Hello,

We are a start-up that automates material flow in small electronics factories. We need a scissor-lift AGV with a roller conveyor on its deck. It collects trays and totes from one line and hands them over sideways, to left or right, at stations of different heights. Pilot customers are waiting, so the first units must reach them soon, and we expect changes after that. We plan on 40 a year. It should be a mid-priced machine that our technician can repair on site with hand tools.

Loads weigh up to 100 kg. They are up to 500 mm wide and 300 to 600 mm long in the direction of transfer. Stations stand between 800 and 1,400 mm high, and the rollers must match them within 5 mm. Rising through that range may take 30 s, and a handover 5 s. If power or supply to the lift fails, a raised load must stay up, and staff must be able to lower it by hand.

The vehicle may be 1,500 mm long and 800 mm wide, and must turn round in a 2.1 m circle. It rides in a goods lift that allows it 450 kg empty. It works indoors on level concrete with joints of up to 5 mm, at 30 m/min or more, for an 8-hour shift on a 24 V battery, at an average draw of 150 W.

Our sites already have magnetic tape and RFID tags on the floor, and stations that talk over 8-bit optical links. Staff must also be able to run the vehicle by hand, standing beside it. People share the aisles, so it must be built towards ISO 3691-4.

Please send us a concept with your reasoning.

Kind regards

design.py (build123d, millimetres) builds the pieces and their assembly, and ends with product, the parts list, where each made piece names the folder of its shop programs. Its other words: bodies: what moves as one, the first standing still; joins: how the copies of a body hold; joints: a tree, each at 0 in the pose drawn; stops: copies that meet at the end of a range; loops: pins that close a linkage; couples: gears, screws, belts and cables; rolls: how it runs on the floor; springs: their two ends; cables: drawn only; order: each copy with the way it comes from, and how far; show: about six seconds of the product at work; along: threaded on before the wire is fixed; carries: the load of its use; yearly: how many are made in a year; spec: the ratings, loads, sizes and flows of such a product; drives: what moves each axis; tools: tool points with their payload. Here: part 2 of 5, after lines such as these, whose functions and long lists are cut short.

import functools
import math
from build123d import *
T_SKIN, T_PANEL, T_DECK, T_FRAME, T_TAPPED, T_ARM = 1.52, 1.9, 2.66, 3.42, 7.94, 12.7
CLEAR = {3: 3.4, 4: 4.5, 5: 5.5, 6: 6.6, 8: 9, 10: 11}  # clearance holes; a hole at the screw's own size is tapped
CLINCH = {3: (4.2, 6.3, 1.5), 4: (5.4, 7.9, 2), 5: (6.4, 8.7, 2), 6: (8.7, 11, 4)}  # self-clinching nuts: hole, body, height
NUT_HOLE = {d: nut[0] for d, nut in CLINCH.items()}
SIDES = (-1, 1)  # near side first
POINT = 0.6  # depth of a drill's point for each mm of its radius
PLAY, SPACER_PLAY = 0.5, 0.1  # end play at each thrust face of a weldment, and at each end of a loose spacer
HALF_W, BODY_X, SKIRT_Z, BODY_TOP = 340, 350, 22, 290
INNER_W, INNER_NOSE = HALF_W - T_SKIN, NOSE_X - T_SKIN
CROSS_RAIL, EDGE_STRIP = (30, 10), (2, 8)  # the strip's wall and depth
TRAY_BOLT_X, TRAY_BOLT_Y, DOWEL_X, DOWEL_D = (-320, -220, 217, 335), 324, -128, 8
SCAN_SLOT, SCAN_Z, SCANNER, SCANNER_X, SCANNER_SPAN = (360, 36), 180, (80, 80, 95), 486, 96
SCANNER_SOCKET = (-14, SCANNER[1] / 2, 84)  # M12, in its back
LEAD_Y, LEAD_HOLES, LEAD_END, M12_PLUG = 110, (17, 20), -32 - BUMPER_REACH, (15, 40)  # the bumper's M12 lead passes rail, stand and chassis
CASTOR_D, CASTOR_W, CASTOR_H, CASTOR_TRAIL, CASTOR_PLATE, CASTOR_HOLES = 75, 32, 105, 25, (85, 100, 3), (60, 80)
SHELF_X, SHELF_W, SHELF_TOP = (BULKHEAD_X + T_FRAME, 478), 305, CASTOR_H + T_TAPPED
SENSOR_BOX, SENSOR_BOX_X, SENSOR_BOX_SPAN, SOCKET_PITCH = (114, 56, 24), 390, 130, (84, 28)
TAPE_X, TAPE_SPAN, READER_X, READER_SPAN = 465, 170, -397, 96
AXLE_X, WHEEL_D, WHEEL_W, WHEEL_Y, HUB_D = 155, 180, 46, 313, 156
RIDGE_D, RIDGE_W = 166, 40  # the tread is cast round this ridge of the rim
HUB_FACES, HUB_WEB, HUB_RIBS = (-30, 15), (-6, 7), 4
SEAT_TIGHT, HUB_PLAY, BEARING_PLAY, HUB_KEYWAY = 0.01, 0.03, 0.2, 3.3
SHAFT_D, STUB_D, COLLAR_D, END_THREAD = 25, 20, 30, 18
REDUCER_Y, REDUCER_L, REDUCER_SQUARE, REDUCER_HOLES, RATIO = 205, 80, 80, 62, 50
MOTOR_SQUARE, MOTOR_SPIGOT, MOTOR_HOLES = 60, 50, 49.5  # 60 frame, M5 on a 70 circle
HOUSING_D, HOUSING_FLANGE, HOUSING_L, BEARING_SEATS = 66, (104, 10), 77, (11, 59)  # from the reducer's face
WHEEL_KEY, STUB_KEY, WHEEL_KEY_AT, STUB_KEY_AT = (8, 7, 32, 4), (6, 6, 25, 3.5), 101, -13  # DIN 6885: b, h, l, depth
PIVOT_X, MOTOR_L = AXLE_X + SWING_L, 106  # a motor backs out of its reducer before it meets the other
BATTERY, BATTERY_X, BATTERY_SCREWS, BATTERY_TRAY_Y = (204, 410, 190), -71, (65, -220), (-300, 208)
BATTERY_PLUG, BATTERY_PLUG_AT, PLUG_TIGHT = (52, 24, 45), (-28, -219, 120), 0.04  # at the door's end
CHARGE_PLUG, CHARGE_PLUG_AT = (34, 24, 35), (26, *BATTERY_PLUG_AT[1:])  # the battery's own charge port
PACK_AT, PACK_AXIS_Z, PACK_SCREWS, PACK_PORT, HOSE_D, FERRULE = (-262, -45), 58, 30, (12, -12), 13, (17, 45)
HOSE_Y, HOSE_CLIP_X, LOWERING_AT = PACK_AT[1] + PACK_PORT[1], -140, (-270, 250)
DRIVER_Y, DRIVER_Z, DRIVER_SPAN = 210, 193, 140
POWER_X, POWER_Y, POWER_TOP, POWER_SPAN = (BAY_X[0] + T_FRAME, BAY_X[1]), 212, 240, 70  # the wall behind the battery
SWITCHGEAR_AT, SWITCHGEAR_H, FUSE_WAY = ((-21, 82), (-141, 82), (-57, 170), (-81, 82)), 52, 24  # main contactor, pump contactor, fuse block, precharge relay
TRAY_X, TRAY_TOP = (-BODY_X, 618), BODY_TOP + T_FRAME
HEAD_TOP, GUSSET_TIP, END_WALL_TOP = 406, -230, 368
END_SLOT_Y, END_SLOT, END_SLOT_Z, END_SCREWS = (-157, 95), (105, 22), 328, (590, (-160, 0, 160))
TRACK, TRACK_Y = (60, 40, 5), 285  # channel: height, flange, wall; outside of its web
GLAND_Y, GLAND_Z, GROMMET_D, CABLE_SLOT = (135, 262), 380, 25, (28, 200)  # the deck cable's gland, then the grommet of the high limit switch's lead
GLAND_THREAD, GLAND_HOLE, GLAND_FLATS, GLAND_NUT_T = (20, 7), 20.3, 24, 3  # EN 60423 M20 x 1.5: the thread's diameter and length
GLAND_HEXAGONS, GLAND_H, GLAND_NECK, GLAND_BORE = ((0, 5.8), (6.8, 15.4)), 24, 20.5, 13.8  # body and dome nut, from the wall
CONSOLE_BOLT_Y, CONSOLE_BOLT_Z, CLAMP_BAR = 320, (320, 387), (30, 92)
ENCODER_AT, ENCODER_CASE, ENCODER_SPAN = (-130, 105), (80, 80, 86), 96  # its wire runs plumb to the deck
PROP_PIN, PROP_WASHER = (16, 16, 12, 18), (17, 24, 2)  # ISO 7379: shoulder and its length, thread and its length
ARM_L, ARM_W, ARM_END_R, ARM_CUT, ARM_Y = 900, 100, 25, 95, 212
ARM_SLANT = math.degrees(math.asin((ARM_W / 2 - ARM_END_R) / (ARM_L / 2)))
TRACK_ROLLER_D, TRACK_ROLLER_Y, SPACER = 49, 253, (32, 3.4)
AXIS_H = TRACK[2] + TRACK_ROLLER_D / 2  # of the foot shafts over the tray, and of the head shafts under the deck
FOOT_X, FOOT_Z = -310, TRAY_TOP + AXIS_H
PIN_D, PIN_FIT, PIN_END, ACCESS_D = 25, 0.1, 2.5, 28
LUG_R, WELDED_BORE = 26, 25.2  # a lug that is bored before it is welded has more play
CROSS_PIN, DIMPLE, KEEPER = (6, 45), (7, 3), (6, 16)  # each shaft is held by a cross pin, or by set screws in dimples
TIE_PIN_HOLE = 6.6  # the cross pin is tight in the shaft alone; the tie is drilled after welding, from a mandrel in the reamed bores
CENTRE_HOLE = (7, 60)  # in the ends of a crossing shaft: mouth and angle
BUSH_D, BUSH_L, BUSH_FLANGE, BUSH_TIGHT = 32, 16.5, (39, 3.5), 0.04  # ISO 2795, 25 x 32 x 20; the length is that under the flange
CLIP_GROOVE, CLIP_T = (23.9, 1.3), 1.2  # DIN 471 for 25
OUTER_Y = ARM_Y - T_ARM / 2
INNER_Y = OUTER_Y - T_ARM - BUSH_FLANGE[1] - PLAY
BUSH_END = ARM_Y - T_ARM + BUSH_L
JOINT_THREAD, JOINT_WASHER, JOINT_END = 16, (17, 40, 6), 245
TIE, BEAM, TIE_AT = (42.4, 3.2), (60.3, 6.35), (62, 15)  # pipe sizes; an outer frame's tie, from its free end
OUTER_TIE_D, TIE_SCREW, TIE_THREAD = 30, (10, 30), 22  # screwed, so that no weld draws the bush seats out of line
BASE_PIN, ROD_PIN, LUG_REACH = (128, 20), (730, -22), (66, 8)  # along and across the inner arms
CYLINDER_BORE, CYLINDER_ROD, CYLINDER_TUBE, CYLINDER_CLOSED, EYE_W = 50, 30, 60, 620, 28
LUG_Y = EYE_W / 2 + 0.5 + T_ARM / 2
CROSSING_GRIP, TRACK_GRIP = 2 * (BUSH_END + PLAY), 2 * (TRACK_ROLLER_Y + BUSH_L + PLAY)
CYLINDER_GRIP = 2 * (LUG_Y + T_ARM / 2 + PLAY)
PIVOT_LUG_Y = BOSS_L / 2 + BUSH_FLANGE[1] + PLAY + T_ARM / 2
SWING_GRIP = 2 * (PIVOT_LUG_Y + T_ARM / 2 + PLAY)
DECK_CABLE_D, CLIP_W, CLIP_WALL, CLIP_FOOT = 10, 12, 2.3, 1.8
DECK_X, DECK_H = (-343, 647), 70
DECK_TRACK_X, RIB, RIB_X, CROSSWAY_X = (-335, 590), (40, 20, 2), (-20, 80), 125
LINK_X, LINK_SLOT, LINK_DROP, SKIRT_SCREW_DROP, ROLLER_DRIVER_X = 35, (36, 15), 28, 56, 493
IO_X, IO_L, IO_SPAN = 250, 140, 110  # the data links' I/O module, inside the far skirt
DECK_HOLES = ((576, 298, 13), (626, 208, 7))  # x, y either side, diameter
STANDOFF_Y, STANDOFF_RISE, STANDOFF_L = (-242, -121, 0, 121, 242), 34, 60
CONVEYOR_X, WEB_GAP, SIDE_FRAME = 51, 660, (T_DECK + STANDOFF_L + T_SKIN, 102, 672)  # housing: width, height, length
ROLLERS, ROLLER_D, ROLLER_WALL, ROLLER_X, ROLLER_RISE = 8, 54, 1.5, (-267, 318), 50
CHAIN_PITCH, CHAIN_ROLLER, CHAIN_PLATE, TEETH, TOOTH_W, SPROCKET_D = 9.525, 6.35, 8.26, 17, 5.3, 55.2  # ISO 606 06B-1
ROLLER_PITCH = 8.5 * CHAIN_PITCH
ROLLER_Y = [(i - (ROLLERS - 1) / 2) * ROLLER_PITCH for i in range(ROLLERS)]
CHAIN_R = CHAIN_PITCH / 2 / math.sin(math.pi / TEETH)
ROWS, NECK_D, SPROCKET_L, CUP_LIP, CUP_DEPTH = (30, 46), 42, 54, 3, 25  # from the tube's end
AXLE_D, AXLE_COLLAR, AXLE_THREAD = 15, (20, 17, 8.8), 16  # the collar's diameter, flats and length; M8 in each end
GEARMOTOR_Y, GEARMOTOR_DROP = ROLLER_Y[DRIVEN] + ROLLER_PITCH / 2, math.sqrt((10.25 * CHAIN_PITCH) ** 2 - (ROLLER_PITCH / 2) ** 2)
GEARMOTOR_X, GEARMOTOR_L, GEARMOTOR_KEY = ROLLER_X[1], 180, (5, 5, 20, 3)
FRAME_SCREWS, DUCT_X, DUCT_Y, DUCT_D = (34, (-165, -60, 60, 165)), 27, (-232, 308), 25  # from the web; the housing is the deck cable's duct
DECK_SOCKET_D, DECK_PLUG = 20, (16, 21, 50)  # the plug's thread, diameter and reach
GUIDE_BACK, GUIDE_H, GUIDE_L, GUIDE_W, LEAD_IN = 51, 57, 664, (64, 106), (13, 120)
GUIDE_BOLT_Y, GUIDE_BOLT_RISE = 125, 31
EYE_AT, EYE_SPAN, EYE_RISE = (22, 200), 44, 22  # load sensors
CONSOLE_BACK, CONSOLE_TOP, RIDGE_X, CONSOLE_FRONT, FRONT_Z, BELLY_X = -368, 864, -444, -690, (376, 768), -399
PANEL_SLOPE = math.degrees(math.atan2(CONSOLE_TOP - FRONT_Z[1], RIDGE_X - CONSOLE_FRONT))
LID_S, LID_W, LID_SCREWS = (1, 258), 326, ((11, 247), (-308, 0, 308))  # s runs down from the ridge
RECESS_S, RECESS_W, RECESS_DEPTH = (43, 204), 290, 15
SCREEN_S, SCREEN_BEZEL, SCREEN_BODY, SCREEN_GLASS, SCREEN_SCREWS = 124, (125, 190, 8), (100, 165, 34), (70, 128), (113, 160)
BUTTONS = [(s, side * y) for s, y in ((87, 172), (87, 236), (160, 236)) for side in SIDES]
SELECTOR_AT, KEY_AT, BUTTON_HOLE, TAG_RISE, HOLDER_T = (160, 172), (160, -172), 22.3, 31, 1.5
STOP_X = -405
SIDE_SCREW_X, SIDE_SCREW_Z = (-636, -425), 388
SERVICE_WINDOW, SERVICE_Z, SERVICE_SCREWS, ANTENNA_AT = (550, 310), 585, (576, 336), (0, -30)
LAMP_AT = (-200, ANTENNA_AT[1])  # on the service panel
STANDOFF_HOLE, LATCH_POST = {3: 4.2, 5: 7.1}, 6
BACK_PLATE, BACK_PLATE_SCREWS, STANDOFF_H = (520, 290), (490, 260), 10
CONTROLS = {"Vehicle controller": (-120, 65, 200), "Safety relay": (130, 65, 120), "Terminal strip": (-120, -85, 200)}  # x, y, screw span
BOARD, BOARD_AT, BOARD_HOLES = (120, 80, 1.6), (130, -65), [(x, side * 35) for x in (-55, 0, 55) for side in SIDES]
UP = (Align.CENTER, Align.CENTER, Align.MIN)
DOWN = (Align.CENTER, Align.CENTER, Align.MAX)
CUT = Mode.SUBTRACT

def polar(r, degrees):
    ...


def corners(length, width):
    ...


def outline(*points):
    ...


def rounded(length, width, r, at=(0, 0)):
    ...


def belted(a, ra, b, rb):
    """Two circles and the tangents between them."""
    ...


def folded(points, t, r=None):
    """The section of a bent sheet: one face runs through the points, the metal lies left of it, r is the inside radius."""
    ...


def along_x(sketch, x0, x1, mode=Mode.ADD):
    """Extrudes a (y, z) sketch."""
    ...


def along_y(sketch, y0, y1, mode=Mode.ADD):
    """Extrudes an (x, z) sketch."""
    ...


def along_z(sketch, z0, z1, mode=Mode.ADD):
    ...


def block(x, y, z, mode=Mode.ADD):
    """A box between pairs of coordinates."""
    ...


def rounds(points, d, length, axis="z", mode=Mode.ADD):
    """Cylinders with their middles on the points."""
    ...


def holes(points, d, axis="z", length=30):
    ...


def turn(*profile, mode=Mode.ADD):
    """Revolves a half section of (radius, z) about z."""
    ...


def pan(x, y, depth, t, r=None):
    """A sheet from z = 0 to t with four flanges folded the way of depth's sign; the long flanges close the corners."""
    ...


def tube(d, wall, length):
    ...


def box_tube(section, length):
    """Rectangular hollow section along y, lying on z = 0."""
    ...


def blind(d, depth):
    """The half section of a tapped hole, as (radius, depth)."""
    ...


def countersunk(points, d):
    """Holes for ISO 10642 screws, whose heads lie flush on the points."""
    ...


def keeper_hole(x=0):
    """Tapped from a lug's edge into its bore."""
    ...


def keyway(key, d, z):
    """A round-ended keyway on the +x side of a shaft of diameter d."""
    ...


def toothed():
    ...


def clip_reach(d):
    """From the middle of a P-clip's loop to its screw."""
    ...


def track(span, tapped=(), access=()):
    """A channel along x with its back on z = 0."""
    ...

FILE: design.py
def make_end_wall():
    with BuildPart() as wall:
        along_y(folded([(END_SCREWS[0] - 14 - TRAY_X[1], 0), (0, 0), (0, END_WALL_TOP - BODY_TOP + T_FRAME)], T_FRAME), -HALF_W, HALF_W)
        for y in END_SLOT_Y:
            along_x(rounded(*END_SLOT, END_SLOT[1] / 2 - 1, (y, END_SLOT_Z - BODY_TOP + T_FRAME)), -5, 1, CUT)
        holes([(END_SCREWS[0] - TRAY_X[1], y) for y in END_SCREWS[1]], CLEAR[6])
    return wall.part


# ---------------------------------------------------------------- scissor


def arm(d, face=0):
    """A bar along x with one corner cut off at each end; the line of its three holes crosses it aslant. A tie's screw is sunk into the face given."""
    eye, edge, r = polar(ARM_L / 2, ARM_SLANT), Vector(0, 1), ARM_END_R
    corner = Vector(eye.X - ARM_CUT, -ARM_W / 2)
    reach = corner - eye
    leave = math.degrees(math.atan2(reach.Y, reach.X) + math.acos(r / reach.length))
    with BuildPart() as plate:
        with BuildSketch():
            with BuildLine():
                for end in SIDES:
                    ThreePointArc((eye + edge * r) * end, (eye + polar(r, 0)) * end, (eye + polar(r, leave)) * end)
                    Polyline((eye + polar(r, leave)) * end, corner * end, (eye + edge * r) * -end)
            make_face()
        extrude(amount=T_ARM / 2, both=True)
        holes([eye * k for k in (-1, 0, 1)], d)
        if face:
            countersunk([Plane(Vector(TIE_AT[0] - ARM_L / 2, TIE_AT[1], face * T_ARM / 2).rotate(Axis.Z, ARM_SLANT), z_dir=(0, 0, face))], TIE_SCREW[0])
    return plate.part


def make_inner_arm():
    return arm(PIN_D)


def make_far_outer_arm():
    return arm(BUSH_D, 1)


def make_near_outer_arm():
    return arm(BUSH_D, -1)


def make_inner_tie():
    with BuildPart() as tie:
        add(tube(*TIE, 2 * INNER_Y - T_ARM))
        holes([(0, 0)], TIE_PIN_HOLE, "y", 2 * TIE[0])
    return tie.part


def make_outer_tie():
    end = OUTER_Y - T_ARM / 2
    with BuildPart() as tie:
        Cylinder(OUTER_TIE_D / 2, 2 * end)
        for way in SIDES:
            turn(*[(r, way * (end - z)) for r, z in blind(TIE_SCREW[0], TIE_THREAD)], mode=CUT)
    return tie.part


def make_cylinder_beam():
    return tube(*BEAM, 2 * INNER_Y - T_ARM)


def make_cylinder_lug():
    """Saddles a beam at the origin and carries the cylinder's pin on +x."""
    reach = math.hypot(*LUG_REACH)
    with BuildPart() as lug:
        with BuildSketch():
            add(belted((0, 0), LUG_R, (reach, 0), LUG_R))
            Circle(BEAM[0] / 2 + 0.2, mode=CUT)
        extrude(amount=T_ARM / 2, both=True)
        holes([(reach, 0)], PIN_D)
        keeper_hole(reach)
    return lug.part


def grooved_shaft(grip, dimples=None):
    """A ground shaft with a DIN 471 groove at each end, grip apart; it has a dimple so far to each side, or else a cross hole."""
    r, (groove, width) = (PIN_D - PIN_FIT) / 2, CLIP_GROOVE
    end = grip / 2 + width + PIN_END
    half = [(r, grip / 2), (groove / 2, grip / 2), (groove / 2, grip / 2 + width), (r, grip / 2 + width), (r, end - 0.6), (r - 0.6, end), (0, end)]
    with BuildPart() as shaft:
        turn(*[(x, -z) for x, z in half[::-1]], *half)
        if dimples:
            (d, depth), tip = DIMPLE, r - DIMPLE[1]
            for z in (-dimples, dimples):
                revolve(Pos(0, 0, z) * outline((0, tip), (d / 2, tip + POINT * d / 2), (d / 2, r + depth), (0, r + depth)), Axis((0, 0, z), (0, 1, 0)), mode=CUT)
        else:
            holes([(0, 0)], CROSS_PIN[0], "y")
    return shaft.part


def make_head_shaft():
    return grooved_shaft(CROSSING_GRIP, INNER_Y)


CENTRE_DEPTH = CENTRE_HOLE[0] / 2 / math.tan(math.radians(CENTRE_HOLE[1] / 2))


def make_crossing_shaft():
    end = CROSSING_GRIP / 2 + CLIP_GROOVE[1] + PIN_END
    with BuildPart() as shaft:
        add(grooved_shaft(CROSSING_GRIP))
        for way in SIDES:
            turn((0, way * end), (CENTRE_HOLE[0] / 2, way * end), (0, way * (end - CENTRE_DEPTH)), mode=CUT)
    return shaft.part


def make_track_shaft():
    return grooved_shaft(TRACK_GRIP)


def make_cylinder_pin():
    return grooved_shaft(CYLINDER_GRIP, LUG_Y)


def make_swing_pin():
    return grooved_shaft(SWING_GRIP, PIVOT_LUG_Y)


def make_joint_shaft():
    r, m, shoulder = (PIN_D - PIN_FIT) / 2, JOINT_THREAD / 2, CROSSING_GRIP / 2
    half = [(r, shoulder - 0.6), (r - 0.6, shoulder), (6.5, shoulder), (6.5, shoulder + 4.5), (m, shoulder + 4.5), (m, JOINT_END - 1.5), (m - 1.5, JOINT_END), (0, JOINT_END)]
    with BuildPart() as shaft:
        turn(*[(x, -z) for x, z in half[::-1]], *half)
        holes([(0, 0)], CROSS_PIN[0], "y")
    return shaft.part


def make_clip_pad():  # welded to an arm, for a clip of the deck cable
    with BuildPart() as pad:
        along_z(rounded(30, 18, 3, (clip_reach(DECK_CABLE_D) / 2, 0)), -T_TAPPED, 0)
        holes([(clip_reach(DECK_CABLE_D), 0)], 5)
    return pad.part


def make_track_roller():
    r, bore = TRACK_ROLLER_D / 2, BUSH_D / 2
    with BuildPart() as roller:
        turn((bore + 0.6, 0), (r - 1, 0), (r, 1), (r, BUSH_L - 1), (r - 1, BUSH_L), (bore + 0.6, BUSH_L), (bore, BUSH_L - 0.6), (bore, 0.6))
    return roller.part


SPACER_END = TRACK_ROLLER_Y - BUSH_FLANGE[1] - SPACER_PLAY
FOOT_SPACER_L, HEAD_SPACER_L = SPACER_END - BUSH_END - SPACER_PLAY, SPACER_END - INNER_Y - T_ARM / 2 - SPACER_PLAY


def make_foot_spacer():
    return tube(*SPACER, FOOT_SPACER_L)


def make_head_spacer():
    return tube(*SPACER, HEAD_SPACER_L)


# ---------------------------------------------------------------- platform, welded


def make_platform():
    webs = [CONVEYOR_X + side * WEB_GAP / 2 for side in SIDES]
    with BuildPart() as deck:
        pan(DECK_X, (-HALF_W, HALF_W), -DECK_H, T_DECK)
        for side in SIDES:
            along_y(rounded(*LINK_SLOT, 1.5, (LINK_X, T_DECK - LINK_DROP)), side * HALF_W - 5, side * HALF_W + 5, CUT)
            holes([(LINK_X, side * HALF_W, T_DECK - SKIRT_SCREW_DROP)], CLEAR[5], "y")
        holes([(ROLLER_DRIVER_X, -HALF_W, T_DECK - SKIRT_SCREW_DROP)], CLEAR[5], "y")
        holes([(IO_X + end * IO_SPAN / 2, HALF_W, T_DECK - SKIRT_SCREW_DROP) for end in SIDES], CLEAR[5], "y")
        for x, y, d in DECK_HOLES:
            holes([(x, side * y) for side in SIDES], d, length=10)
        holes([(FOOT_X, HALF_W, -AXIS_H)], ACCESS_D, "y")  # for the head shaft
        holes([(web + side * FRAME_SCREWS[0], y) for web, side in zip(webs, SIDES) for y in FRAME_SCREWS[1]], NUT_HOLE[6], length=10)
        holes([(webs[0] - DUCT_X, -y) for y in DUCT_Y], DUCT_D + 8, length=10)
        holes([ENCODER_AT], NUT_HOLE[4], length=10)
        along_z(rounded(26, 120, 5, (ROLLER_X[1] + ROWS[0], GEARMOTOR_Y)), 0, T_DECK, CUT)  # drive chain
    return deck.part


def make_deck_track():
    return track(DECK_TRACK_X, access=[FOOT_X, CROSSWAY_X])


def make_deck_rib():
    return box_tube(RIB, 2 * (TRACK_Y - TRACK[1]) - 1)


def make_head_lug():
    with BuildPart() as lug:
        with BuildSketch() as side:
            add(outline((-LUG_R, -AXIS_H), (LUG_R, -AXIS_H), (LUG_R, LUG_R), (-LUG_R, LUG_R)))
            fillet(side.vertices().group_by(Axis.Y)[-1], 20)
            Circle(WELDED_BORE / 2, mode=CUT)
        extrude(amount=T_ARM / 2, both=True)
        keeper_hole()
    return lug.part


def make_motor_plate():  # slotted, to tension the drive chain
    top = GEARMOTOR_DROP - ROLLER_RISE - T_DECK
    with BuildPart() as plate:
        with BuildSketch():
            add(outline((-48, top), (-36, -35), (36, -35), (48, top)))
            SlotCenterToCenter(4, 43, rotation=90, mode=CUT)
            with Locations(*corners(MOTOR_HOLES, MOTOR_HOLES)):
                SlotCenterToCenter(4, CLEAR[5], rotation=90, mode=CUT)
        extrude(amount=T_FRAME)
    return plate.part


# ---------------------------------------------------------------- conveyor; a side frame's x runs outward from its web


def make_side_frame():
    w, h, length = SIDE_FRAME
    with BuildPart() as frame:
        along_y(folded([(w - T_SKIN, h), (0, h), (0, 0), (w - T_SKIN, 0)], T_DECK), T_DECK - length / 2, length / 2 - T_DECK)
        holes([(0, y, ROLLER_RISE) for y in ROLLER_Y], CLEAR[8], "x")
        holes([(0, y, STANDOFF_RISE) for y in STANDOFF_Y], NUT_HOLE[6], "x")
        holes([(FRAME_SCREWS[0], y) for y in FRAME_SCREWS[1]], CLEAR[6])
        holes([(FRAME_SCREWS[0], y, h) for y in FRAME_SCREWS[1]], 13)  # for the driver, under the guide
        holes([(DUCT_X, DUCT_Y[0])], DECK_SOCKET_D + 0.5)
        holes([(DUCT_X, DUCT_Y[1]), (DUCT_X, 0, h)], DUCT_D)
        holes([(EYE_AT[0], side * EYE_AT[1] + end * EYE_SPAN / 2, h) for side in SIDES for end in SIDES], NUT_HOLE[4])
    return frame.part


def make_frame_cap():
    with BuildPart() as cap:
        along_z(rounded(*SIDE_FRAME[:2], 2, (SIDE_FRAME[0] / 2, SIDE_FRAME[1] / 2)), -T_DECK / 2, T_DECK / 2)
    return cap.part


def make_frame_cover():
    with BuildPart() as cover:
        block((T_DECK + 1 - SIDE_FRAME[2] / 2, SIDE_FRAME[2] / 2 - T_DECK - 1), (0.5, SIDE_FRAME[1]), (0, T_SKIN))
        holes([(y, STANDOFF_RISE) for y in STANDOFF_Y], CLEAR[6])
    return cover.part


def make_guide_bracket():
    with BuildPart() as bracket:
        block((-GUIDE_BOLT_Y - 18, GUIDE_BOLT_Y + 18), (0, GUIDE_BOLT_RISE + 14), (0, T_TAPPED))
        holes([(side * GUIDE_BOLT_Y, GUIDE_BOLT_RISE) for side in SIDES], 8)
    return bracket.part


def guide_plan(width):
    """From the back of a guide round its face to the back again."""
    half, (lead, run) = GUIDE_L / 2, LEAD_IN
    return [(-T_PANEL - 0.3, half), (-width, half), (-width - lead, half - run), (-width - lead, run - half), (-width, -half), (-T_PANEL - 0.3, -half)]


def guide_top(width):
    with BuildPart() as top:
        along_y(folded([(0, 0), (0, GUIDE_H), (-20, GUIDE_H)], T_PANEL), -GUIDE_L / 2, GUIDE_L / 2)
        with BuildSketch(Plane.XY.offset(GUIDE_H)) as plan:
            add(outline((-10, GUIDE_L / 2), *guide_plan(width)[1:-1], (-10, -GUIDE_L / 2)))
            fillet(plan.vertices().filter_by(lambda v: abs(v.X + width) < 0.1), 2 * T_PANEL)
        extrude(amount=T_PANEL, dir=(0, 0, -1))
        holes([(0, side * GUIDE_BOLT_Y, GUIDE_BOLT_RISE) for side in SIDES], CLEAR[8], "x")
    return top.part


def guide_face(width, eyes=()):
    with BuildPart() as face:
        along_z(folded(guide_plan(width), T_PANEL), 0, GUIDE_H - T_PANEL - 0.2)
        block((-4.5, 0), (-GUIDE_L, GUIDE_L), (GUIDE_H - 4.5, GUIDE_H), CUT)  # clears the top's bend
        for y in eyes:
            with Locations(Pos(-width - LEAD_IN[0], y, EYE_RISE)):
                Cylinder(7, 10, rotation=(0, 90, 0), mode=CUT)
    return face.part


def make_narrow_guide_top():
    return guide_top(GUIDE_W[0])


def make_wide_guide_top():
    return guide_top(GUIDE_W[1])


def make_narrow_guide_face():  # the load sensors look through it
    return guide_face(GUIDE_W[0], [side * EYE_AT[1] for side in SIDES])


def make_wide_guide_face():
    return guide_face(GUIDE_W[1])


# ---------------------------------------------------------------- console


# The sloping face: x runs down from the ridge, y toward the near side, z = 0 is the face.
PANEL = Pos(RIDGE_X, 0, CONSOLE_TOP) * Rot(0, 0, 180) * Rot(0, PANEL_SLOPE, 0)
BACK_LINE = [(-BODY_X, BODY_TOP), (-BODY_X, HEAD_TOP), (CONSOLE_BACK, HEAD_TOP), (CONSOLE_BACK, CONSOLE_TOP), (RIDGE_X, CONSOLE_TOP), (CONSOLE_FRONT, FRONT_Z[1])]
FRONT_LINE = [(CONSOLE_FRONT, FRONT_Z[1] - 1.7), (CONSOLE_FRONT, FRONT_Z[0]), (BELLY_X, BODY_TOP), (-BODY_X - T_SKIN, BODY_TOP)]
LID_HOLES = [(s, y) for s in LID_SCREWS[0] for y in LID_SCREWS[1]]
SERVICE_HOLES = corners(*SERVICE_SCREWS)


def make_console_side():
    with BuildPart() as side:
        with BuildSketch() as shape:
            add(outline(*BACK_LINE, *FRONT_LINE[1:3]))
            fillet(shape.vertices().filter_by(lambda v: v.X < CONSOLE_BACK - 1 or v.Y > FRONT_Z[1]), 2 * T_SKIN)
        extrude(amount=T_SKIN / 2, both=True)
        holes([(x, SIDE_SCREW_Z) for x in SIDE_SCREW_X], CLEAR[5])
    return side.part


def make_console_back():
    with BuildPart() as back:
        along_y(folded(BACK_LINE, T_SKIN), -INNER_W, INNER_W)
        with BuildSketch(Plane(PANEL)):
            add(rounded(LID_SCREWS[0][1] - LID_SCREWS[0][0] - 26, 2 * RECESS_W + 12, 8, (sum(LID_SCREWS[0]) / 2, 0)))
            with Locations(*LID_HOLES):
                Circle(NUT_HOLE[4] / 2)
        extrude(amount=2 * T_SKIN, both=True, mode=CUT)
        holes([(STOP_X, 0, CONSOLE_TOP)], BUTTON_HOLE)
        holes([(-BODY_X, side * CONSOLE_BOLT_Y, z) for side in SIDES for z in CONSOLE_BOLT_Z], CLEAR[8], "x", 10)
        for y, d in zip(GLAND_Y, (GLAND_HOLE, GROMMET_D)):
            holes([(-BODY_X, y, GLAND_Z)], d, "x", 10)
        holes([(CONSOLE_BACK, y, SERVICE_Z + z) for y, z in corners(*BACK_PLATE_SCREWS)], STANDOFF_HOLE[5], "x", 10)
    return back.part


def make_clamp_bar():  # welded inside the console, for the screws that come through the head plate
    with BuildPart() as bar:
        along_z(rounded(*CLAMP_BAR, 3), 0, T_ARM)
        holes([(0, z - sum(CONSOLE_BOLT_Z) / 2) for z in CONSOLE_BOLT_Z], 8)
    return bar.part


def make_console_front():
    with BuildPart() as front:
        along_y(folded(FRONT_LINE, T_SKIN), -INNER_W, INNER_W)
        along_x(rounded(*SERVICE_WINDOW, 10, (0, SERVICE_Z)), CONSOLE_FRONT - 1, CONSOLE_FRONT + 5, CUT)
        holes([(CONSOLE_FRONT, y, SERVICE_Z + z) for y, z in SERVICE_HOLES], NUT_HOLE[4], "x")
        along_z(rounded(2 * CABLE_SLOT[0], CABLE_SLOT[1], 4, (-BODY_X, 0)), BODY_TOP - 1, BODY_TOP + 5, CUT)
    return front.part


def make_service_panel():
    with BuildPart() as panel:
        along_z(rounded(SERVICE_SCREWS[0] + 20, SERVICE_SCREWS[1] + 20, 5), 0, T_SKIN)
        holes(SERVICE_HOLES, CLEAR[4])
        holes([ANTENNA_AT], 12.4)
        holes([LAMP_AT], BUTTON_HOLE)
        with BuildSketch():
            with GridLocations(90, 12, 4, 3):
                with Locations((0, -110)):
                    SlotOverall(70, 5)
        extrude(amount=T_SKIN, mode=CUT)
    return panel.part


def make_console_lid():
    with BuildPart() as lid:
        along_z(rounded(LID_S[1] - LID_S[0], 2 * LID_W, 3, (sum(LID_S) / 2, 0)), 0, T_SKIN)
        along_z(rounded(RECESS_S[1] - RECESS_S[0], 2 * RECESS_W, 2, (sum(RECESS_S) / 2, 0)), 0, T_SKIN, CUT)
        holes(LID_HOLES, CLEAR[4])
    return lid.part


def make_control_pan():
    with BuildPart() as plate:
        pan((RECESS_S[0] - T_SKIN, RECESS_S[1] + T_SKIN), (-RECESS_W - T_SKIN, RECESS_W + T_SKIN), RECESS_DEPTH + T_SKIN, T_SKIN)
        along_z(rounded(SCREEN_BODY[0] + 1, SCREEN_BODY[1] + 1, 2, (SCREEN_S, 0)), 0, T_SKIN, CUT)
        holes([(SCREEN_S + s, y) for s, y in corners(*SCREEN_SCREWS)], CLEAR[3])
        holes([*BUTTONS, SELECTOR_AT, KEY_AT], BUTTON_HOLE)
    return plate.part


def make_back_plate():
    with BuildPart() as plate:
        along_z(rounded(*BACK_PLATE, 5), 0, T_PANEL)
        holes(corners(*BACK_PLATE_SCREWS), CLEAR[5])
        holes([(x + end * span / 2, y) for x, y, span in CONTROLS.values() for end in SIDES], NUT_HOLE[4])
        holes([(BOARD_AT[0] + x, BOARD_AT[1] + y) for x, y in BOARD_HOLES], STANDOFF_HOLE[3])
    return plate.part

def make_lift_board():
    with BuildPart() as board:
        along_z(rounded(*BOARD[:2], 3), 0, BOARD[2])
        holes(BOARD_HOLES, 3.2)
    return board.part


# ---------------------------------------------------------------- standard parts


def hexagon(across_flats):
    with BuildSketch() as sketch:
        RegularPolygon(across_flats / 2, 6, major_radius=False)
    return sketch.sketch


def shank(d, length, top=0):
    tip = min(0.6, 0.12 * d)
    return [(0, -length), (d / 2 - tip, -length), (d / 2, tip - length), (d / 2, top)]


@functools.cache
def make_cap_screw(d, length):  # ISO 4762
    head, key = {3: (5.5, 2.5), 4: (7, 3), 5: (8.5, 4), 6: (10, 5), 8: (13, 6), 10: (16, 8), 12: (18, 10)}[d]
    with BuildPart() as screw:
        turn(*shank(d, length), (head / 2, 0), (head / 2, 0.9 * d), (0.45 * head, d), (0, d))
        along_z(hexagon(key), 0.45 * d, d, CUT)
    return screw.part


@functools.cache
def make_button_screw(d, length):  # ISO 7380
    head, key, high = *{4: (7.6, 2.5), 5: (9.5, 3), 6: (10.5, 4), 8: (14, 5)}[d], 0.55 * d
    with BuildPart() as screw:
        with BuildSketch(Plane.XZ):
            with BuildLine():
                Polyline((0.6 * key, high), (0, high), *shank(d, length), (head / 2, 0), (head / 2, 0.15 * high))
                RadiusArc((head / 2, 0.15 * high), (0.6 * key, high), -0.6 * head)
            make_face()
        revolve(axis=Axis.Z)
        along_z(hexagon(key), 0.4 * high, high, CUT)
    return screw.part


@functools.cache
def make_countersunk_screw(d, length):  # ISO 10642
    with BuildPart() as screw:
        turn(*shank(d, length, -0.62 * d), (1.12 * d, 0), (0, 0))
        along_z(hexagon({3: 2, 8: 5, 10: 6}[d]), -0.44 * d, 0, CUT)
    return screw.part


FLANGE_BOLTS = {6: (10, 6.6, 14.2), 8: (13, 8.1, 18)}  # across flats, head height, flange


@functools.cache
def make_flange_bolt(d, length):  # DIN 6921
    flats, high, flange = FLANGE_BOLTS[d]
    with BuildPart() as bolt:
        turn(*shank(d, length), (flange / 2, 0), (flange / 2, 1.2), (0.45 * flats, 2.4), (0, 2.4))
        along_z(hexagon(flats), 1, high)
    return bolt.part


def make_shoulder_screw():  # ISO 7379; z = 0 is the end of its shoulder
    d, length, m, threaded = PROP_PIN
    with BuildPart() as screw:
        turn(*shank(m, threaded), (d / 2, 0), (d / 2, length), (12, length), (12, length + 10), (11, length + 11), (0, length + 11))
        along_z(hexagon(8), length + 5, length + 11, CUT)
    return screw.part


def make_spring_pin():  # ISO 8752
    d, length = CROSS_PIN
    with BuildPart() as pin:
        Cylinder(d / 2, length)
        chamfer(pin.edges().filter_by(GeomType.CIRCLE), 0.6)
        holes([(0, 0)], d - 2.4, length=length)
        block((-0.35, 0.35), (0, d), (-length, length), CUT)
    return pin.part


def make_locknut():  # ISO 7040 M16
    with BuildPart() as nut:
        along_z(hexagon(24), 0, 14.8)
        turn((0, 0), (12, 0), (14, 1.5), (14, 13.3), (12, 14.8), (0, 14.8), mode=Mode.INTERSECT)
        turn((0, 14.8), (11.3, 14.8), (11.3, 17.8), (9.6, 19.6), (0, 19.6))
        holes([(0, 0)], JOINT_THREAD, length=50)
    return nut.part


def ring(bore, outside, length):
    with BuildPart() as piece:
        turn((bore / 2, 0), (outside / 2, 0), (outside / 2, length), (bore / 2, length))
    return piece.part


def race(bearing, seat, gap):
    """A ring of a ball bearing; the row of balls is drawn as a ridge on the inner one."""
    bore, outside, width = bearing
    land = bore / 2 + 0.16 * (outside - bore) + 6 * gap
    crest = land + 1 - 5 * gap
    with BuildPart() as piece:
        turn((seat / 2, 0), (land, 0), (land, width / 4 - gap), (crest, width / 4 - gap), (crest, 3 * width / 4 + gap), (land, 3 * width / 4 + gap), (land, width), (seat / 2, width))
    return piece.part


def make_inner_ring(bearing):
    return race(bearing, bearing[0], 0)


def make_outer_ring(bearing):
    return race(bearing, bearing[1], 0.05)


def make_bush():
    r, bore, (flange, t) = (BUSH_D + BUSH_TIGHT) / 2, PIN_D / 2, BUSH_FLANGE
    with BuildPart() as bush:
        turn((bore, 0.5 - BUSH_L), (bore + 0.5, -BUSH_L), (r - 0.5, -BUSH_L), (r, 0.5 - BUSH_L), (r, 0), (flange / 2, 0), (flange / 2, t), (bore + 0.5, t), (bore, t - 0.5))
    return bush.part


def make_circlip():  # DIN 471, 25 x 1.2
    inner, width, ear, gap = CLIP_GROOVE[0] / 2, 3, 4.4, 4.2
    with BuildPart() as clip:
        with BuildSketch():
            with Locations((0, 0.2 * width)):
                Circle(inner + 0.8 * width)
            with Locations((0, -0.6 * inner)):
                Rectangle(gap + 8, inner + ear, align=(Align.CENTER, Align.MAX))
            Circle(inner + ear, mode=Mode.INTERSECT)
            Circle(inner, mode=CUT)
            Rectangle(gap, 2 * inner, align=(Align.CENTER, Align.MAX), mode=CUT)
            with Locations(*[(side * (gap / 2 + 2), -inner - 1.8) for side in SIDES]):
                Circle(1, mode=CUT)
        extrude(amount=CLIP_T)
    return clip.part


def make_key(key):  # DIN 6885 A
    with BuildPart() as piece:
        with BuildSketch():
            SlotOverall(key[2], key[0])
        extrude(amount=key[1])
        chamfer(piece.edges().filter_by(Axis.Z, reverse=True), 0.3)
    return piece.part


def make_dowel():  # ISO 2338
    r = DOWEL_D / 2
    with BuildPart() as pin:
        turn((0, 0), (r - 0.8, 0), (r, 0.8), (r, 19.2), (r - 0.8, 20), (0, 20))
    return pin.part


@functools.cache
def make_clinch_nut(d):
    hole, body, high = CLINCH[d]
    with BuildPart() as nut:
        turn((d / 2, -0.9), (hole / 2, -0.9), (hole / 2, 0), (body / 2, 0), (body / 2, high), (d / 2, high))
    return nut.part


def make_cover_standoff():
    with BuildPart() as post:
        Cylinder(5.9, STANDOFF_L, align=UP)
        chamfer(post.edges().filter_by(GeomType.CIRCLE), 0.8)
        along_z(Rot(0, 0, 30) * hexagon(10), 0, STANDOFF_L, Mode.INTERSECT)
        turn(*shank(6, 10, -1.5), (2.35, -1.5), (2.35, 0), (0, 0))
        holes([(0, 0, STANDOFF_L)], 6, length=24)
    return post.part


def make_grommet(hole, t):
    r, lip = hole / 2, 2
    with BuildPart() as grommet:
        turn((0.8 * r, lip), (r + lip, lip), (r + lip, 0), (r, 0), (r, -t), (r + lip, -t), (r + lip, -t - lip), (0.8 * r, -t - lip))
    return grommet.part


def make_cable_gland():  # body, seal and dome nut as one, tightened on the deck cable
    dome, nut_z = GLAND_FLATS / 2 - 0.5, GLAND_HEXAGONS[1][0]
    with BuildPart() as gland:
        turn(*shank(*GLAND_THREAD), (GLAND_NECK / 2, 0), (GLAND_NECK / 2, nut_z), (dome, nut_z), (dome, GLAND_H), (0, GLAND_H))
        fillet(gland.edges().sort_by(Axis.Z)[-1], 4)
        for z0, z1 in GLAND_HEXAGONS:
            along_z(hexagon(GLAND_FLATS), z0, z1)
        holes([(0, 0, GLAND_HEXAGONS[0][1] - GLAND_H / 2)], GLAND_BORE, length=GLAND_H)
        holes([(0, 0)], DECK_CABLE_D, length=2 * GLAND_H)  # the seal
    return gland.part


def make_gland_locknut():
    with BuildPart() as nut:
        along_z(hexagon(GLAND_FLATS), -GLAND_NUT_T, 0)
        holes([(0, 0)], GLAND_THREAD[0])
    return nut.part


def make_edge_strip(length, t=T_FRAME):
    """Clips over the edge of a plate, which lies along x below z = 0."""
    wall, depth = EDGE_STRIP
    with BuildPart() as strip:
        along_x(rounded(t + 2 * wall, depth + wall, 0.9 * wall, (0, (wall - depth) / 2)), -length / 2, length / 2)
        block((-length, length), (-t / 2, t / 2), (-depth, 0), CUT)
    return strip.part


def make_p_clip(d):  # band and rubber lining as one; the cable runs along y
    r, reach = d / 2 + CLIP_WALL, clip_reach(d)
    with BuildPart() as clip:
        with BuildSketch(Plane.XZ):
            Rectangle(reach + 6, CLIP_FOOT, align=(Align.MIN, Align.MIN))
            with Locations((0, r)):
                Circle(r)
                Circle(d / 2, mode=CUT)
        extrude(amount=CLIP_W / 2, both=True)
        holes([(reach, 0)], 5.3)
    return clip.part


def chain(centres):
    """A closed 06B chain round equal sprockets, given anticlockwise; a pin stands where it leaves the first."""
    centres, pins, done = [Vector(c) for c in centres], [], 0
    for a, b, c in zip(centres, centres[1:] + centres[:1], centres[2:] + centres[:2]):
        heading, onward = (math.degrees(math.atan2(w.Y, w.X)) for w in (b - a, c - b))
        run, wrap = (b - a).length / CHAIN_PITCH, (onward - heading) % 360 / 360 * TEETH
        while len(pins) < done + run + wrap - 1e-6:
            s = len(pins) - done
            pins.append(a + polar(CHAIN_R, heading - 90) + polar(s * CHAIN_PITCH, heading) if s < run else b + polar(CHAIN_R, heading - 90 + (s - run) * 360 / TEETH))
        done += run + wrap
    links = [Location((p + q) / 2, math.degrees(math.atan2((q - p).Y, (q - p).X))) for p, q in zip(pins, pins[1:] + pins[:1])]
    with BuildPart() as loop:
        rounds(pins, CHAIN_ROLLER, 6)
        for places, high, z, t in ((links[::2], CHAIN_PLATE, 2.86, 1.4), (links[1::2], CHAIN_PLATE - 0.5, 4.2, 1.1)):
            with BuildSketch(Plane.XY.offset(z), Plane.XY.offset(-z - t)):
                with Locations(*places):
                    SlotCenterToCenter(CHAIN_PITCH, high)
            extrude(amount=t)
    return loop.part


def make_link_chain():
    return chain([(-ROLLER_PITCH / 2, 0), (ROLLER_PITCH / 2, 0)])


def make_drive_chain():
    return chain([(ROLLER_PITCH / 2, 0), (-ROLLER_PITCH / 2, 0), (0, -GEARMOTOR_DROP)])


def make_motor_sprocket():
    with BuildPart() as sprocket:
        along_z(toothed(), -TOOTH_W / 2, TOOTH_W / 2)
        Cylinder(18.5, 22, align=DOWN)
        holes([(0, 0)], 15, length=60)
        block((0, 9.8), (-2.5, 2.5), (-30, 30), CUT)
        holes([(0, 14, -13)], 5, "y", 16)
    return sprocket.part


def make_set_screw(d, length):  # ISO 4026
    with BuildPart() as screw:
        turn(*shank(d, length), (0, 0))
        along_z(hexagon(d / 2), -0.46 * d, 0, CUT)
    return screw.part


# ---------------------------------------------------------------- bought units: drive wheels and conveyor rollers


def make_wheel_hub():
    (inner, outer), (back, front), r, w = HUB_FACES, HUB_WEB, SHAFT_D / 2, WHEEL_W / 2
    slope = lambda r, z, z0, lean: (r + lean * abs(z - z0) / 10, z)
    rim = [(RIDGE_D / 2, RIDGE_W / 2), (HUB_D / 2, RIDGE_W / 2), (HUB_D / 2, w)]
    with BuildPart() as hub:
        with BuildSketch(Plane.XZ) as section:
            add(outline((r, inner + 0.5), (r + 0.5, inner), slope(26, inner, back, -1), (26, back), (66, back), slope(66, -w, back, 1), *[(x, -z) for x, z in rim[::-1]], *rim,
                        slope(66, w, front, 1), (66, front), (32, front), slope(32, outer, front, -1), (r, outer)))
            fillet(section.vertices().filter_by(lambda v: min(abs(v.Y - back), abs(v.Y - front)) < 0.01), 3)
        revolve(axis=Axis.Z)
        with BuildSketch(Plane.XY.offset(front - 1)):
            with PolarLocations(49, HUB_RIBS):
                Rectangle(46, 6)
        extrude(amount=6, taper=8)
        block((0, r + HUB_KEYWAY), (-WHEEL_KEY[0] / 2, WHEEL_KEY[0] / 2), HUB_FACES, CUT)
    return hub.part


def make_wheel_tread():
    r, w = WHEEL_D / 2, WHEEL_W / 2
    with BuildPart() as tread:
        with BuildSketch(Plane.XZ) as section:
            half = [(r - 0.4, w), (HUB_D / 2, w), (HUB_D / 2, RIDGE_W / 2), (RIDGE_D / 2, RIDGE_W / 2)]
            add(outline((r, 0), *half, *[(x, -z) for x, z in half[::-1]]))
            fillet(section.vertices().filter_by(lambda v: v.X > r - 1 and abs(v.Y) > 1), 3)
        revolve(axis=Axis.Z)
    return tread.part


def make_roller_tube():
    return tube(ROLLER_D, ROLLER_WALL, ROLLER_X[1] - ROLLER_X[0])


def roller_end(*outside):
    """What closes a roller tube's end at z = 0 and turns on the axle."""
    plug, bore = ROLLER_D / 2 - ROLLER_WALL, AXLE_D / 2 + 0.05
    turn((bore, -8), (plug - 4, -8), (plug - 4, -CUP_DEPTH), (plug, -CUP_DEPTH), (plug, 0), (ROLLER_D / 2, 0), *outside, (bore, outside[-1][1]))


def make_roller_cup():
    with BuildPart() as cup:
        roller_end((ROLLER_D / 2, CUP_LIP - 0.8), (ROLLER_D / 2 - 0.8, CUP_LIP))
    return cup.part


def make_sprocket_hub():
    neck, tip = NECK_D / 2, SPROCKET_D / 2 + 0.5
    with BuildPart() as hub:
        roller_end((ROLLER_D / 2, CUP_LIP), (neck, CUP_LIP), (neck, SPROCKET_L - 0.5), (neck - 0.5, SPROCKET_L))
        for row in ROWS:
            with BuildSketch(Plane.XY.offset(row)):
                add(toothed())
                Circle(neck - 1, mode=CUT)
            extrude(amount=TOOTH_W / 2, both=True)
            for side in SIDES:  # the teeth taper, to lead into the chain
                face = row + side * TOOTH_W / 2
                turn((tip - 4, face + side * 0.1), (tip, face + side * 0.1), (tip, face - side), mode=CUT)
    return hub.part


def make_roller_axle():
    end, (collar, flats, length) = WEB_GAP / 2, AXLE_COLLAR
    with BuildPart() as axle:
        Cylinder(AXLE_D / 2, WEB_GAP)
        rounds([(0, 0, way * (end - length / 2)) for way in SIDES], collar, length)
        Box(flats, collar, WEB_GAP, mode=Mode.INTERSECT)
        for way in SIDES:
            turn(*[(r, way * (end - z)) for r, z in blind(8, AXLE_THREAD)], mode=CUT)
    return axle.part


# ---------------------------------------------------------------- bought units: running gear and drives


def make_castor_plate():
    t = CASTOR_PLATE[2]
    with BuildPart() as plate:
        along_z(rounded(*CASTOR_PLATE[:2], 7), -t, 0)
        holes(corners(*CASTOR_HOLES), 9)
        turn((0, -t), (23, -t), (29, -7.5), (6, -7.5), (6, -15.7), (9, -15.7), (6, -18.7), (0, -18.7))  # upper race and king pin
    return plate.part


def make_castor_fork():
    top, axle, inside = -13, CASTOR_D / 2 - CASTOR_H, 22
    with BuildPart() as fork:
        along_x(folded([(inside + 2.5, axle - 14), (inside + 2.5, top), (-inside - 2.5, top), (-inside - 2.5, axle - 14)], 2.5, 3.75), -60, 40)
        along_y(outline((-32, top), (32, top), (32, top - 10), (8 - CASTOR_TRAIL, axle - 12), (-CASTOR_TRAIL - 10, axle - 12), (-CASTOR_TRAIL - 13, axle + 4)), -30, 30, Mode.INTERSECT)
        turn((0, top), (32, top), (29, top + 5), (0, top + 5))  # lower race
        holes([(0, 0, top)], 12.2)
        rounds([(-CASTOR_TRAIL, 0, axle)], 10, 2 * inside + 6, "y")
        rounds([(-CASTOR_TRAIL, side * (inside + 5), axle) for side in SIDES], 17, 6, "y")
    return fork.part


def make_castor_wheel():
    r, w = CASTOR_D / 2, CASTOR_W / 2
    half = [(5.1, 21.8), (11, 21.8), (11, 6), (r - 14, 6), (r - 14, w - 1), (r - 10, w - 1), (r - 10, w), (r - 4, w), (r, w - 4)]
    with BuildPart() as wheel:
        turn(*half, *[(x, -z) for x, z in half[::-1]])
    return wheel.part


MOTOR_CLOCK = Rot(0, 0, 45)  # the motor stands on its corner, clear of the reducer's screws
HUB_SCREW_Z = 13 - REDUCER_L  # the input hub's set screw, opposite the key


def make_reducer_case():
    with BuildPart() as case:
        along_z(rounded(REDUCER_SQUARE, REDUCER_SQUARE, 8), -8, 0)
        turn((0, BEARING_SEATS[0] - BEARING_PLAY), (25.4, BEARING_SEATS[0] - BEARING_PLAY), (25.98, BEARING_SEATS[0] - 0.8), (25.98, 0), (35, 0), (35, -60), (0, -60))
        along_z(MOTOR_CLOCK * rounded(MOTOR_SQUARE, MOTOR_SQUARE, 4), -REDUCER_L, -60)
        turn((0, 12), (21, 12), (21, 9), (17.05, 9), (17.05, -19.9), (24.1, -19.9), (24.1, -42), (12.05, -42), (12.05, -60), (14, -60), (14, 4 - REDUCER_L), (MOTOR_SPIGOT / 2, 4 - REDUCER_L), (MOTOR_SPIGOT / 2, -REDUCER_L), (0, -REDUCER_L), mode=CUT)
        holes([(x, y, -4) for x, y in corners(REDUCER_HOLES, REDUCER_HOLES)], CLEAR[6], length=10)
        holes([MOTOR_CLOCK * Pos(x, y, -REDUCER_L) for x, y in corners(MOTOR_HOLES, MOTOR_HOLES)], 5, length=26)
        holes([clock * Pos(-22, 0, HUB_SCREW_Z) for clock in (MOTOR_CLOCK, MOTOR_CLOCK.inverse())], 6, "x")
    return case.part


def make_reducer_output():
    with BuildPart() as output:
        turn((0, -35), (6.1, -35), (6.1, -41.8), (24, -41.8), (24, -20), (17, -20), (17, 8.5), (STUB_D / 2, 8.5), (STUB_D / 2, -32), (0, -32))
        block((0, STUB_D / 2 + 2.8), (-STUB_KEY[0] / 2, STUB_KEY[0] / 2), (-32, 9), CUT)
    return output.part


def make_reducer_input():
    with BuildPart() as sleeve:
        turn((0, -35.5), (6, -35.5), (6, -42.4), (12, -42.4), (12, 4.5 - REDUCER_L), (7, 4.5 - REDUCER_L), (7, -48), (0, -48))
        block((0, 9.3), (-2.5, 2.5), (-REDUCER_L, -48), CUT)
        holes([(-10, 0, HUB_SCREW_Z)], 5, "x", 12)
    return sleeve.part


def make_wheel_motor():
    with BuildPart() as motor:
        along_z(rounded(MOTOR_SQUARE, MOTOR_SQUARE, 4), -62, 0)
        holes([(x, y, -38) for x, y in corners(MOTOR_HOLES + 5, MOTOR_HOLES + 5)], 18, length=60)
        turn((0, 3), (MOTOR_SPIGOT / 2 - 0.02, 3), (MOTOR_SPIGOT / 2 - 0.02, -62), (29, -62), (29, -85), (25, -86), (25, 2 - MOTOR_L), (23, -MOTOR_L), (0, -MOTOR_L))  # spigot, brake, encoder cap
        rounds([(38, 0, -46), (32, 0, 11 - MOTOR_L)], 16, 20, "x")  # power and encoder plugs
        holes(corners(MOTOR_HOLES, MOTOR_HOLES), CLEAR[5], length=18)
        turn((0, 3), (7.05, 3), (7.05, -10), (15.5, -10), (15.5, -56), (5.05, -56), (5.05, 11 - MOTOR_L), (0, 11 - MOTOR_L), mode=CUT)
    return motor.part


def make_wheel_motor_rotor():
    with BuildPart() as rotor:
        turn((0, 30), (6.5, 30), (6.99, 29.5), (6.99, -10.3), (15, -10.3), (15, -55.7), (5, -55.7), (5, 12 - MOTOR_L), (0, 12 - MOTOR_L))
        block((0, 9), (-2.5, 2.5), (8, 28))  # key
    return rotor.part


def make_gearmotor():
    with BuildPart() as motor:
        along_z(rounded(MOTOR_SQUARE, MOTOR_SQUARE, 4), -62, 0)
        turn((0, 3), (21, 3), (21, -62), (28, -62), (28, -150), (26, -152), (26, 3 - GEARMOTOR_L), (23, -GEARMOTOR_L), (0, -GEARMOTOR_L))  # spigot, motor, brake
        holes(corners(MOTOR_HOLES, MOTOR_HOLES), 5, length=24)
        turn((0, 3), (7.55, 3), (7.55, -10), (15.05, -10), (15.05, -30), (0, -30), mode=CUT)
    return motor.part


def make_gearmotor_shaft():
    with BuildPart() as shaft:
        turn((0, 34), (7, 34), (7.49, 33.5), (7.49, -10.2), (15, -10.2), (15, -29.8), (0, -29.8))
        keyway(GEARMOTOR_KEY, 15, 21)
    return shaft.part


EYE_NECK, BARREL_BASE, GLAND_L, PISTON_L, STROKE = 34, 20, 56, 36, 430
PORT_X, PORT_Z, PORT_L = EYE_NECK + BARREL_BASE + 4, 75, 65  # the elbow stands high enough for the hose's loop with the deck down


def cylinder_eye(x, way):
    """An eye round a spherical plain bearing, with its grease nipple."""
    rounds([(x, 0, 0)], 58, EYE_W - 5, "y")
    rounds([(x, 0, 0)], 32, EYE_W, "y")
    block((x, x + way * (EYE_NECK + 1)), (2.5 - EYE_W / 2, EYE_W / 2 - 2.5), (-20, 20))
    rounds([(x, 0, way * 32)], 7, 10)
    holes([(x, 0, 0)], PIN_D, "y", 2 * EYE_W)


def make_cylinder_barrel():
    front = EYE_NECK + BARREL_BASE + PISTON_L + STROKE + GLAND_L
    with BuildPart() as barrel:
        rounds([((EYE_NECK + front) / 2, 0, 0)], CYLINDER_TUBE, front - EYE_NECK, "x")
        chamfer(barrel.edges().filter_by(GeomType.CIRCLE), 2)
        rounds([(PORT_X, 0, PORT_Z + 12 - PORT_L / 2)], 22, PORT_L)  # G3/8 port with the hose-burst valve
        rounds([(PORT_X, (HOSE_Y - 11) / 2, PORT_Z)], 19, 11 - HOSE_Y, "y")  # elbows
        rounds([(PORT_X + FERRULE[1] / 2, HOSE_Y, PORT_Z)], *FERRULE, "x")
        rounds([(front - GLAND_L, 0, 28)], 16, 16)  # breather
        holes([((EYE_NECK + BARREL_BASE + front - GLAND_L) / 2, 0, 0)], CYLINDER_BORE, "x", front - GLAND_L - EYE_NECK - BARREL_BASE)
        holes([(front - GLAND_L / 2, 0, 0)], CYLINDER_ROD + 0.1, "x", GLAND_L + 2)
        cylinder_eye(0, 1)
    return barrel.part


def make_cylinder_rod():
    tail, neck = EYE_NECK + BARREL_BASE, CYLINDER_CLOSED - EYE_NECK + 2
    with BuildPart() as rod:
        rounds([(tail + PISTON_L / 2, 0, 0)], CYLINDER_BORE - 0.1, PISTON_L, "x")
        rounds([((tail + neck) / 2, 0, 0)], CYLINDER_ROD, neck - tail, "x")
        cylinder_eye(CYLINDER_CLOSED, -1)
    return rod.part


def make_power_pack():
    with BuildPart() as pack:
        rounds([(0, -115, PACK_AXIS_Z)], 84, 160, "y")  # motor
        chamfer(pack.edges().sort_by(Axis.Y)[0], 5)
        rounds([(side * 14, -175, PACK_AXIS_Z + 44) for side in SIDES], 10, 20)  # its terminals
        Box(100, 70, 2 * PACK_AXIS_Z, align=UP)
        rounds([(*PACK_PORT, 2 * PACK_AXIS_Z + FERRULE[1] / 2)], *FERRULE)  # the hose's end on the pressure port
        rounds([(-30, -20, 2 * PACK_AXIS_Z + 22)], 19, 44)  # pressure transducer
        block((-44, -10), (-2, 32), (2 * PACK_AXIS_Z, 2 * PACK_AXIS_Z + 48))  # lowering valve's coil
        rounds([(28, 18, 2 * PACK_AXIS_Z + 9)], 22, 18)  # relief valve
        rounds([(0, 135, PACK_AXIS_Z)], 104, 200, "y")  # tank
        fillet(pack.edges().sort_by(Axis.Y)[-1], 14)
        rounds([(0, 195, PACK_AXIS_Z + 56)], 26, 20)  # filler
        holes([(side * PACK_SCREWS, 0) for side in SIDES], 8, length=36)
    return pack.part


# ---------------------------------------------------------------- bought units: electrics

EAR_T, LATCH_BACK, STUD_Z = 4, 8.5, SWITCHGEAR_H + 8
SOCKETS = corners(*SOCKET_PITCH)


def cased(length, width, high, span, at=0):
    """A case on z = 0 with a mounting ear at each end, along x."""
    along_z(rounded(span + 12, min(width, 30), 3), 0, EAR_T)
    along_z(rounded(length, width, 3, (0, at)), 0, high)
    holes([(end * span / 2, 0) for end in SIDES], CLEAR[4], length=3 * EAR_T)


def make_battery():
    (w, length, h), (x, y) = BATTERY, BATTERY_SCREWS
    with BuildPart() as pack:
        along_z(rounded(w, length, 8), 0, h)
        block((-x - 14, x + 14), (y - 12, 0), (0, EAR_T))
        holes([(side * x, y) for side in SIDES], CLEAR[6])
        along_z(folded([(-54, 1 - length / 2), (-54, -42 - length / 2), (54, -42 - length / 2), (54, 1 - length / 2)], 6), 30, 54)  # pull handle
        for (plug_w, plug_t, _), (u, v, top) in ((BATTERY_PLUG, BATTERY_PLUG_AT), (CHARGE_PLUG, CHARGE_PLUG_AT)):
            block((u - plug_w / 2, u + plug_w / 2), (v - plug_t / 2, 0), (top - 45, top))  # keyed socket
            along_z(rounded(plug_w - 8, plug_t - 8, 2, (u, v)), top - 15, top, CUT)
        along_x(folded([(-30, h), (-30, h + 26), (90, h + 26), (90, h)][::-1], 6), -12, 12)  # carrying handle
    return pack.part


def make_battery_plug(size):
    w, t, h = size
    with BuildPart() as plug:
        along_z(rounded(w, t, 3), 0, h)
        along_z(rounded(w - 8 + PLUG_TIGHT, t - 8 + PLUG_TIGHT, 2), -14, 0)  # a push fit in its socket
    return plug.part


def make_wheel_driver():
    with BuildPart() as driver:
        cased(124, 84, 26, DRIVER_SPAN)
        with Locations((0, 0, 26)):
            with GridLocations(12, 0, 9, 1):
                Box(3, 80, 8, align=UP)
    return driver.part


def make_sounder():
    with BuildPart() as sounder:
        cased(120, 70, 20, DRIVER_SPAN)
        turn((0, 20), (30, 20), (30, 30), (27, 30), (10, 22), (0, 22))
    return sounder.part


def make_contactor():
    with BuildPart() as contactor:
        cased(54, 46, SWITCHGEAR_H, POWER_SPAN)
        rounds([(0, side * FUSE_WAY / 2, STUD_Z) for side in SIDES], 8, 16)
    return contactor.part


def make_precharge_relay():
    with BuildPart() as relay:
        cased(50, 36, SWITCHGEAR_H, POWER_SPAN)
        rounds([(0, side * FUSE_WAY / 2, STUD_Z) for side in SIDES], 5, 16)
    return relay.part


def make_fuse_holder():
    with BuildPart() as holder:
        cased(56, 7 * FUSE_WAY, SWITCHGEAR_H, POWER_SPAN)
        rounds([(x, k * FUSE_WAY, STUD_Z) for x, ways in ((18, range(-3, 4)), (-18, (-3, 1, 2))) for k in ways], 8, 16)
    return holder.part


def make_scanner():
    (w, length, h), plane = SCANNER, SCAN_Z - SHELF_TOP
    with BuildPart() as scanner:
        cased(w, length, plane - 17, SCANNER_SPAN)
        turn((0, 0), (30, 0), (30, plane - 17), (35, plane + 17), (35, h), (0, h))
        block((-24, 24), (26, length / 2), (0, h))
        holes([SCANNER_SOCKET], 12, "y", 20)
    return scanner.part


def make_sensor_box():
    with BuildPart() as box:
        cased(*SENSOR_BOX, SENSOR_BOX_SPAN)
        holes([(x, y, SENSOR_BOX[2]) for x, y in SOCKETS], 12, length=20)
        rounds([(0, 0, SENSOR_BOX[2] + 7)], DECK_PLUG[0], 14)  # trunk connector, M16
    return box.part


def make_sensor_plug():  # IEC 61076-2-101, M12
    r, length = M12_PLUG[0] / 2, M12_PLUG[1]
    with BuildPart() as plug:
        turn(*shank(12, 8), (r, 0), (r, length - 14), (4.5, length), (0, length))
    return plug.part


def floor_sensor(width, span):
    with BuildPart() as sensor:
        along_z(rounded(width, span + 14, 3), 0, 22)
        holes([(0, end * span / 2) for end in SIDES], 4, length=20)
    return sensor.part


def make_tape_sensor():
    return floor_sensor(30, TAPE_SPAN)


def make_tag_reader():
    return floor_sensor(66, READER_SPAN)


def make_height_encoder():
    _, w, h = ENCODER_CASE
    with BuildPart() as encoder:
        cased(*ENCODER_CASE, ENCODER_SPAN)
        rounds([(0, -w / 2 - 15, h / 2)], 58, 30, "y")
        rounds([(0, 0, h + 6)], 12, 12)  # wire outlet
    return encoder.part


def make_wire_anchor():
    with BuildPart() as anchor:
        turn(*shank(4, 7), (2.5, 0), (2.5, 16), (0, 16))
        along_z(hexagon(8), 0, 5)
    return anchor.part


def make_lowering_knob():  # pulled, it opens the lowering valve without power
    with BuildPart() as knob:
        turn((0, -14), (6, -14), (6, 0), (9, 0), (9, 3), (4, 3), (4, 16), (12.5, 20), (12.5, 26), (10, 28), (0, 28))
    return knob.part


def make_deck_socket():
    r, nose = DECK_SOCKET_D / 2, DECK_PLUG[0] / 2
    with BuildPart() as socket:
        turn((0, -14), (nose, -14), (nose, -2.5), (r + 3, -2.5), (r + 3, 0), (r, 0), (r, 14), (0, 14))
    return socket.part


def make_deck_plug():
    bore, d, reach = DECK_PLUG
    with BuildPart() as plug:
        turn((0, -14), (bore / 2, -14), (bore / 2, -4), (d / 2, -4), (d / 2, 14 - reach), (7, -reach), (0, -reach))
    return plug.part


def make_limit_switch(reach, nut):  # set by its thread to stand so far through the plate, and locked by its nut
    with BuildPart() as switch:
        turn((0, -reach), (6, -reach), (6, 39 - reach), (4.5, 39 - reach), (4.5, 45 - reach), (0, 45 - reach))
        along_z(hexagon(17), nut, nut + 4)
    return switch.part


def make_load_sensor():
    with BuildPart() as sensor:
        cased(28, 22, 34, EYE_SPAN)
    return sensor.part


def make_data_link():
    with BuildPart() as link:
        block((-26, 26), (-10, 42), (-26, 0))
        along_z(rounded(LINK_SLOT[0] - 1.5, LINK_SLOT[1] - 1.5, 1.5, (0, SKIRT_SCREW_DROP - LINK_DROP)), 0, 1)
        holes([(0, 0)], 5, length=22)
    return link.part


def make_roller_driver():
    with BuildPart() as driver:
        block((-55, 55), (-10, SKIRT_SCREW_DROP - T_DECK - 0.2), (-30, 0))  # reaches the deck, so that it cannot turn on its screw
        chamfer(driver.edges().filter_by(Axis.X).group_by(Axis.Y)[-1].sort_by(Axis.Z)[-1], 3)
        holes([(0, 0)], 5, length=22)
    return driver.part


def make_io_module():
    with BuildPart() as module:
        along_z(rounded(IO_L, 56, 3, (0, 18)), -30, 0)
        holes([(end * IO_SPAN / 2, 0) for end in SIDES], 5, length=22)
    return module.part


def side_box(high):
    half = (SIDE_SCREW_X[1] - SIDE_SCREW_X[0]) / 2
    with BuildPart() as box:
        block((-half - 9, half + 9), (-9, high), (-36, 0))
        holes([(end * half, 0) for end in SIDES], 5, length=22)
    return box.part


def make_converter():
    return side_box(100)


def make_radio():
    return side_box(80)
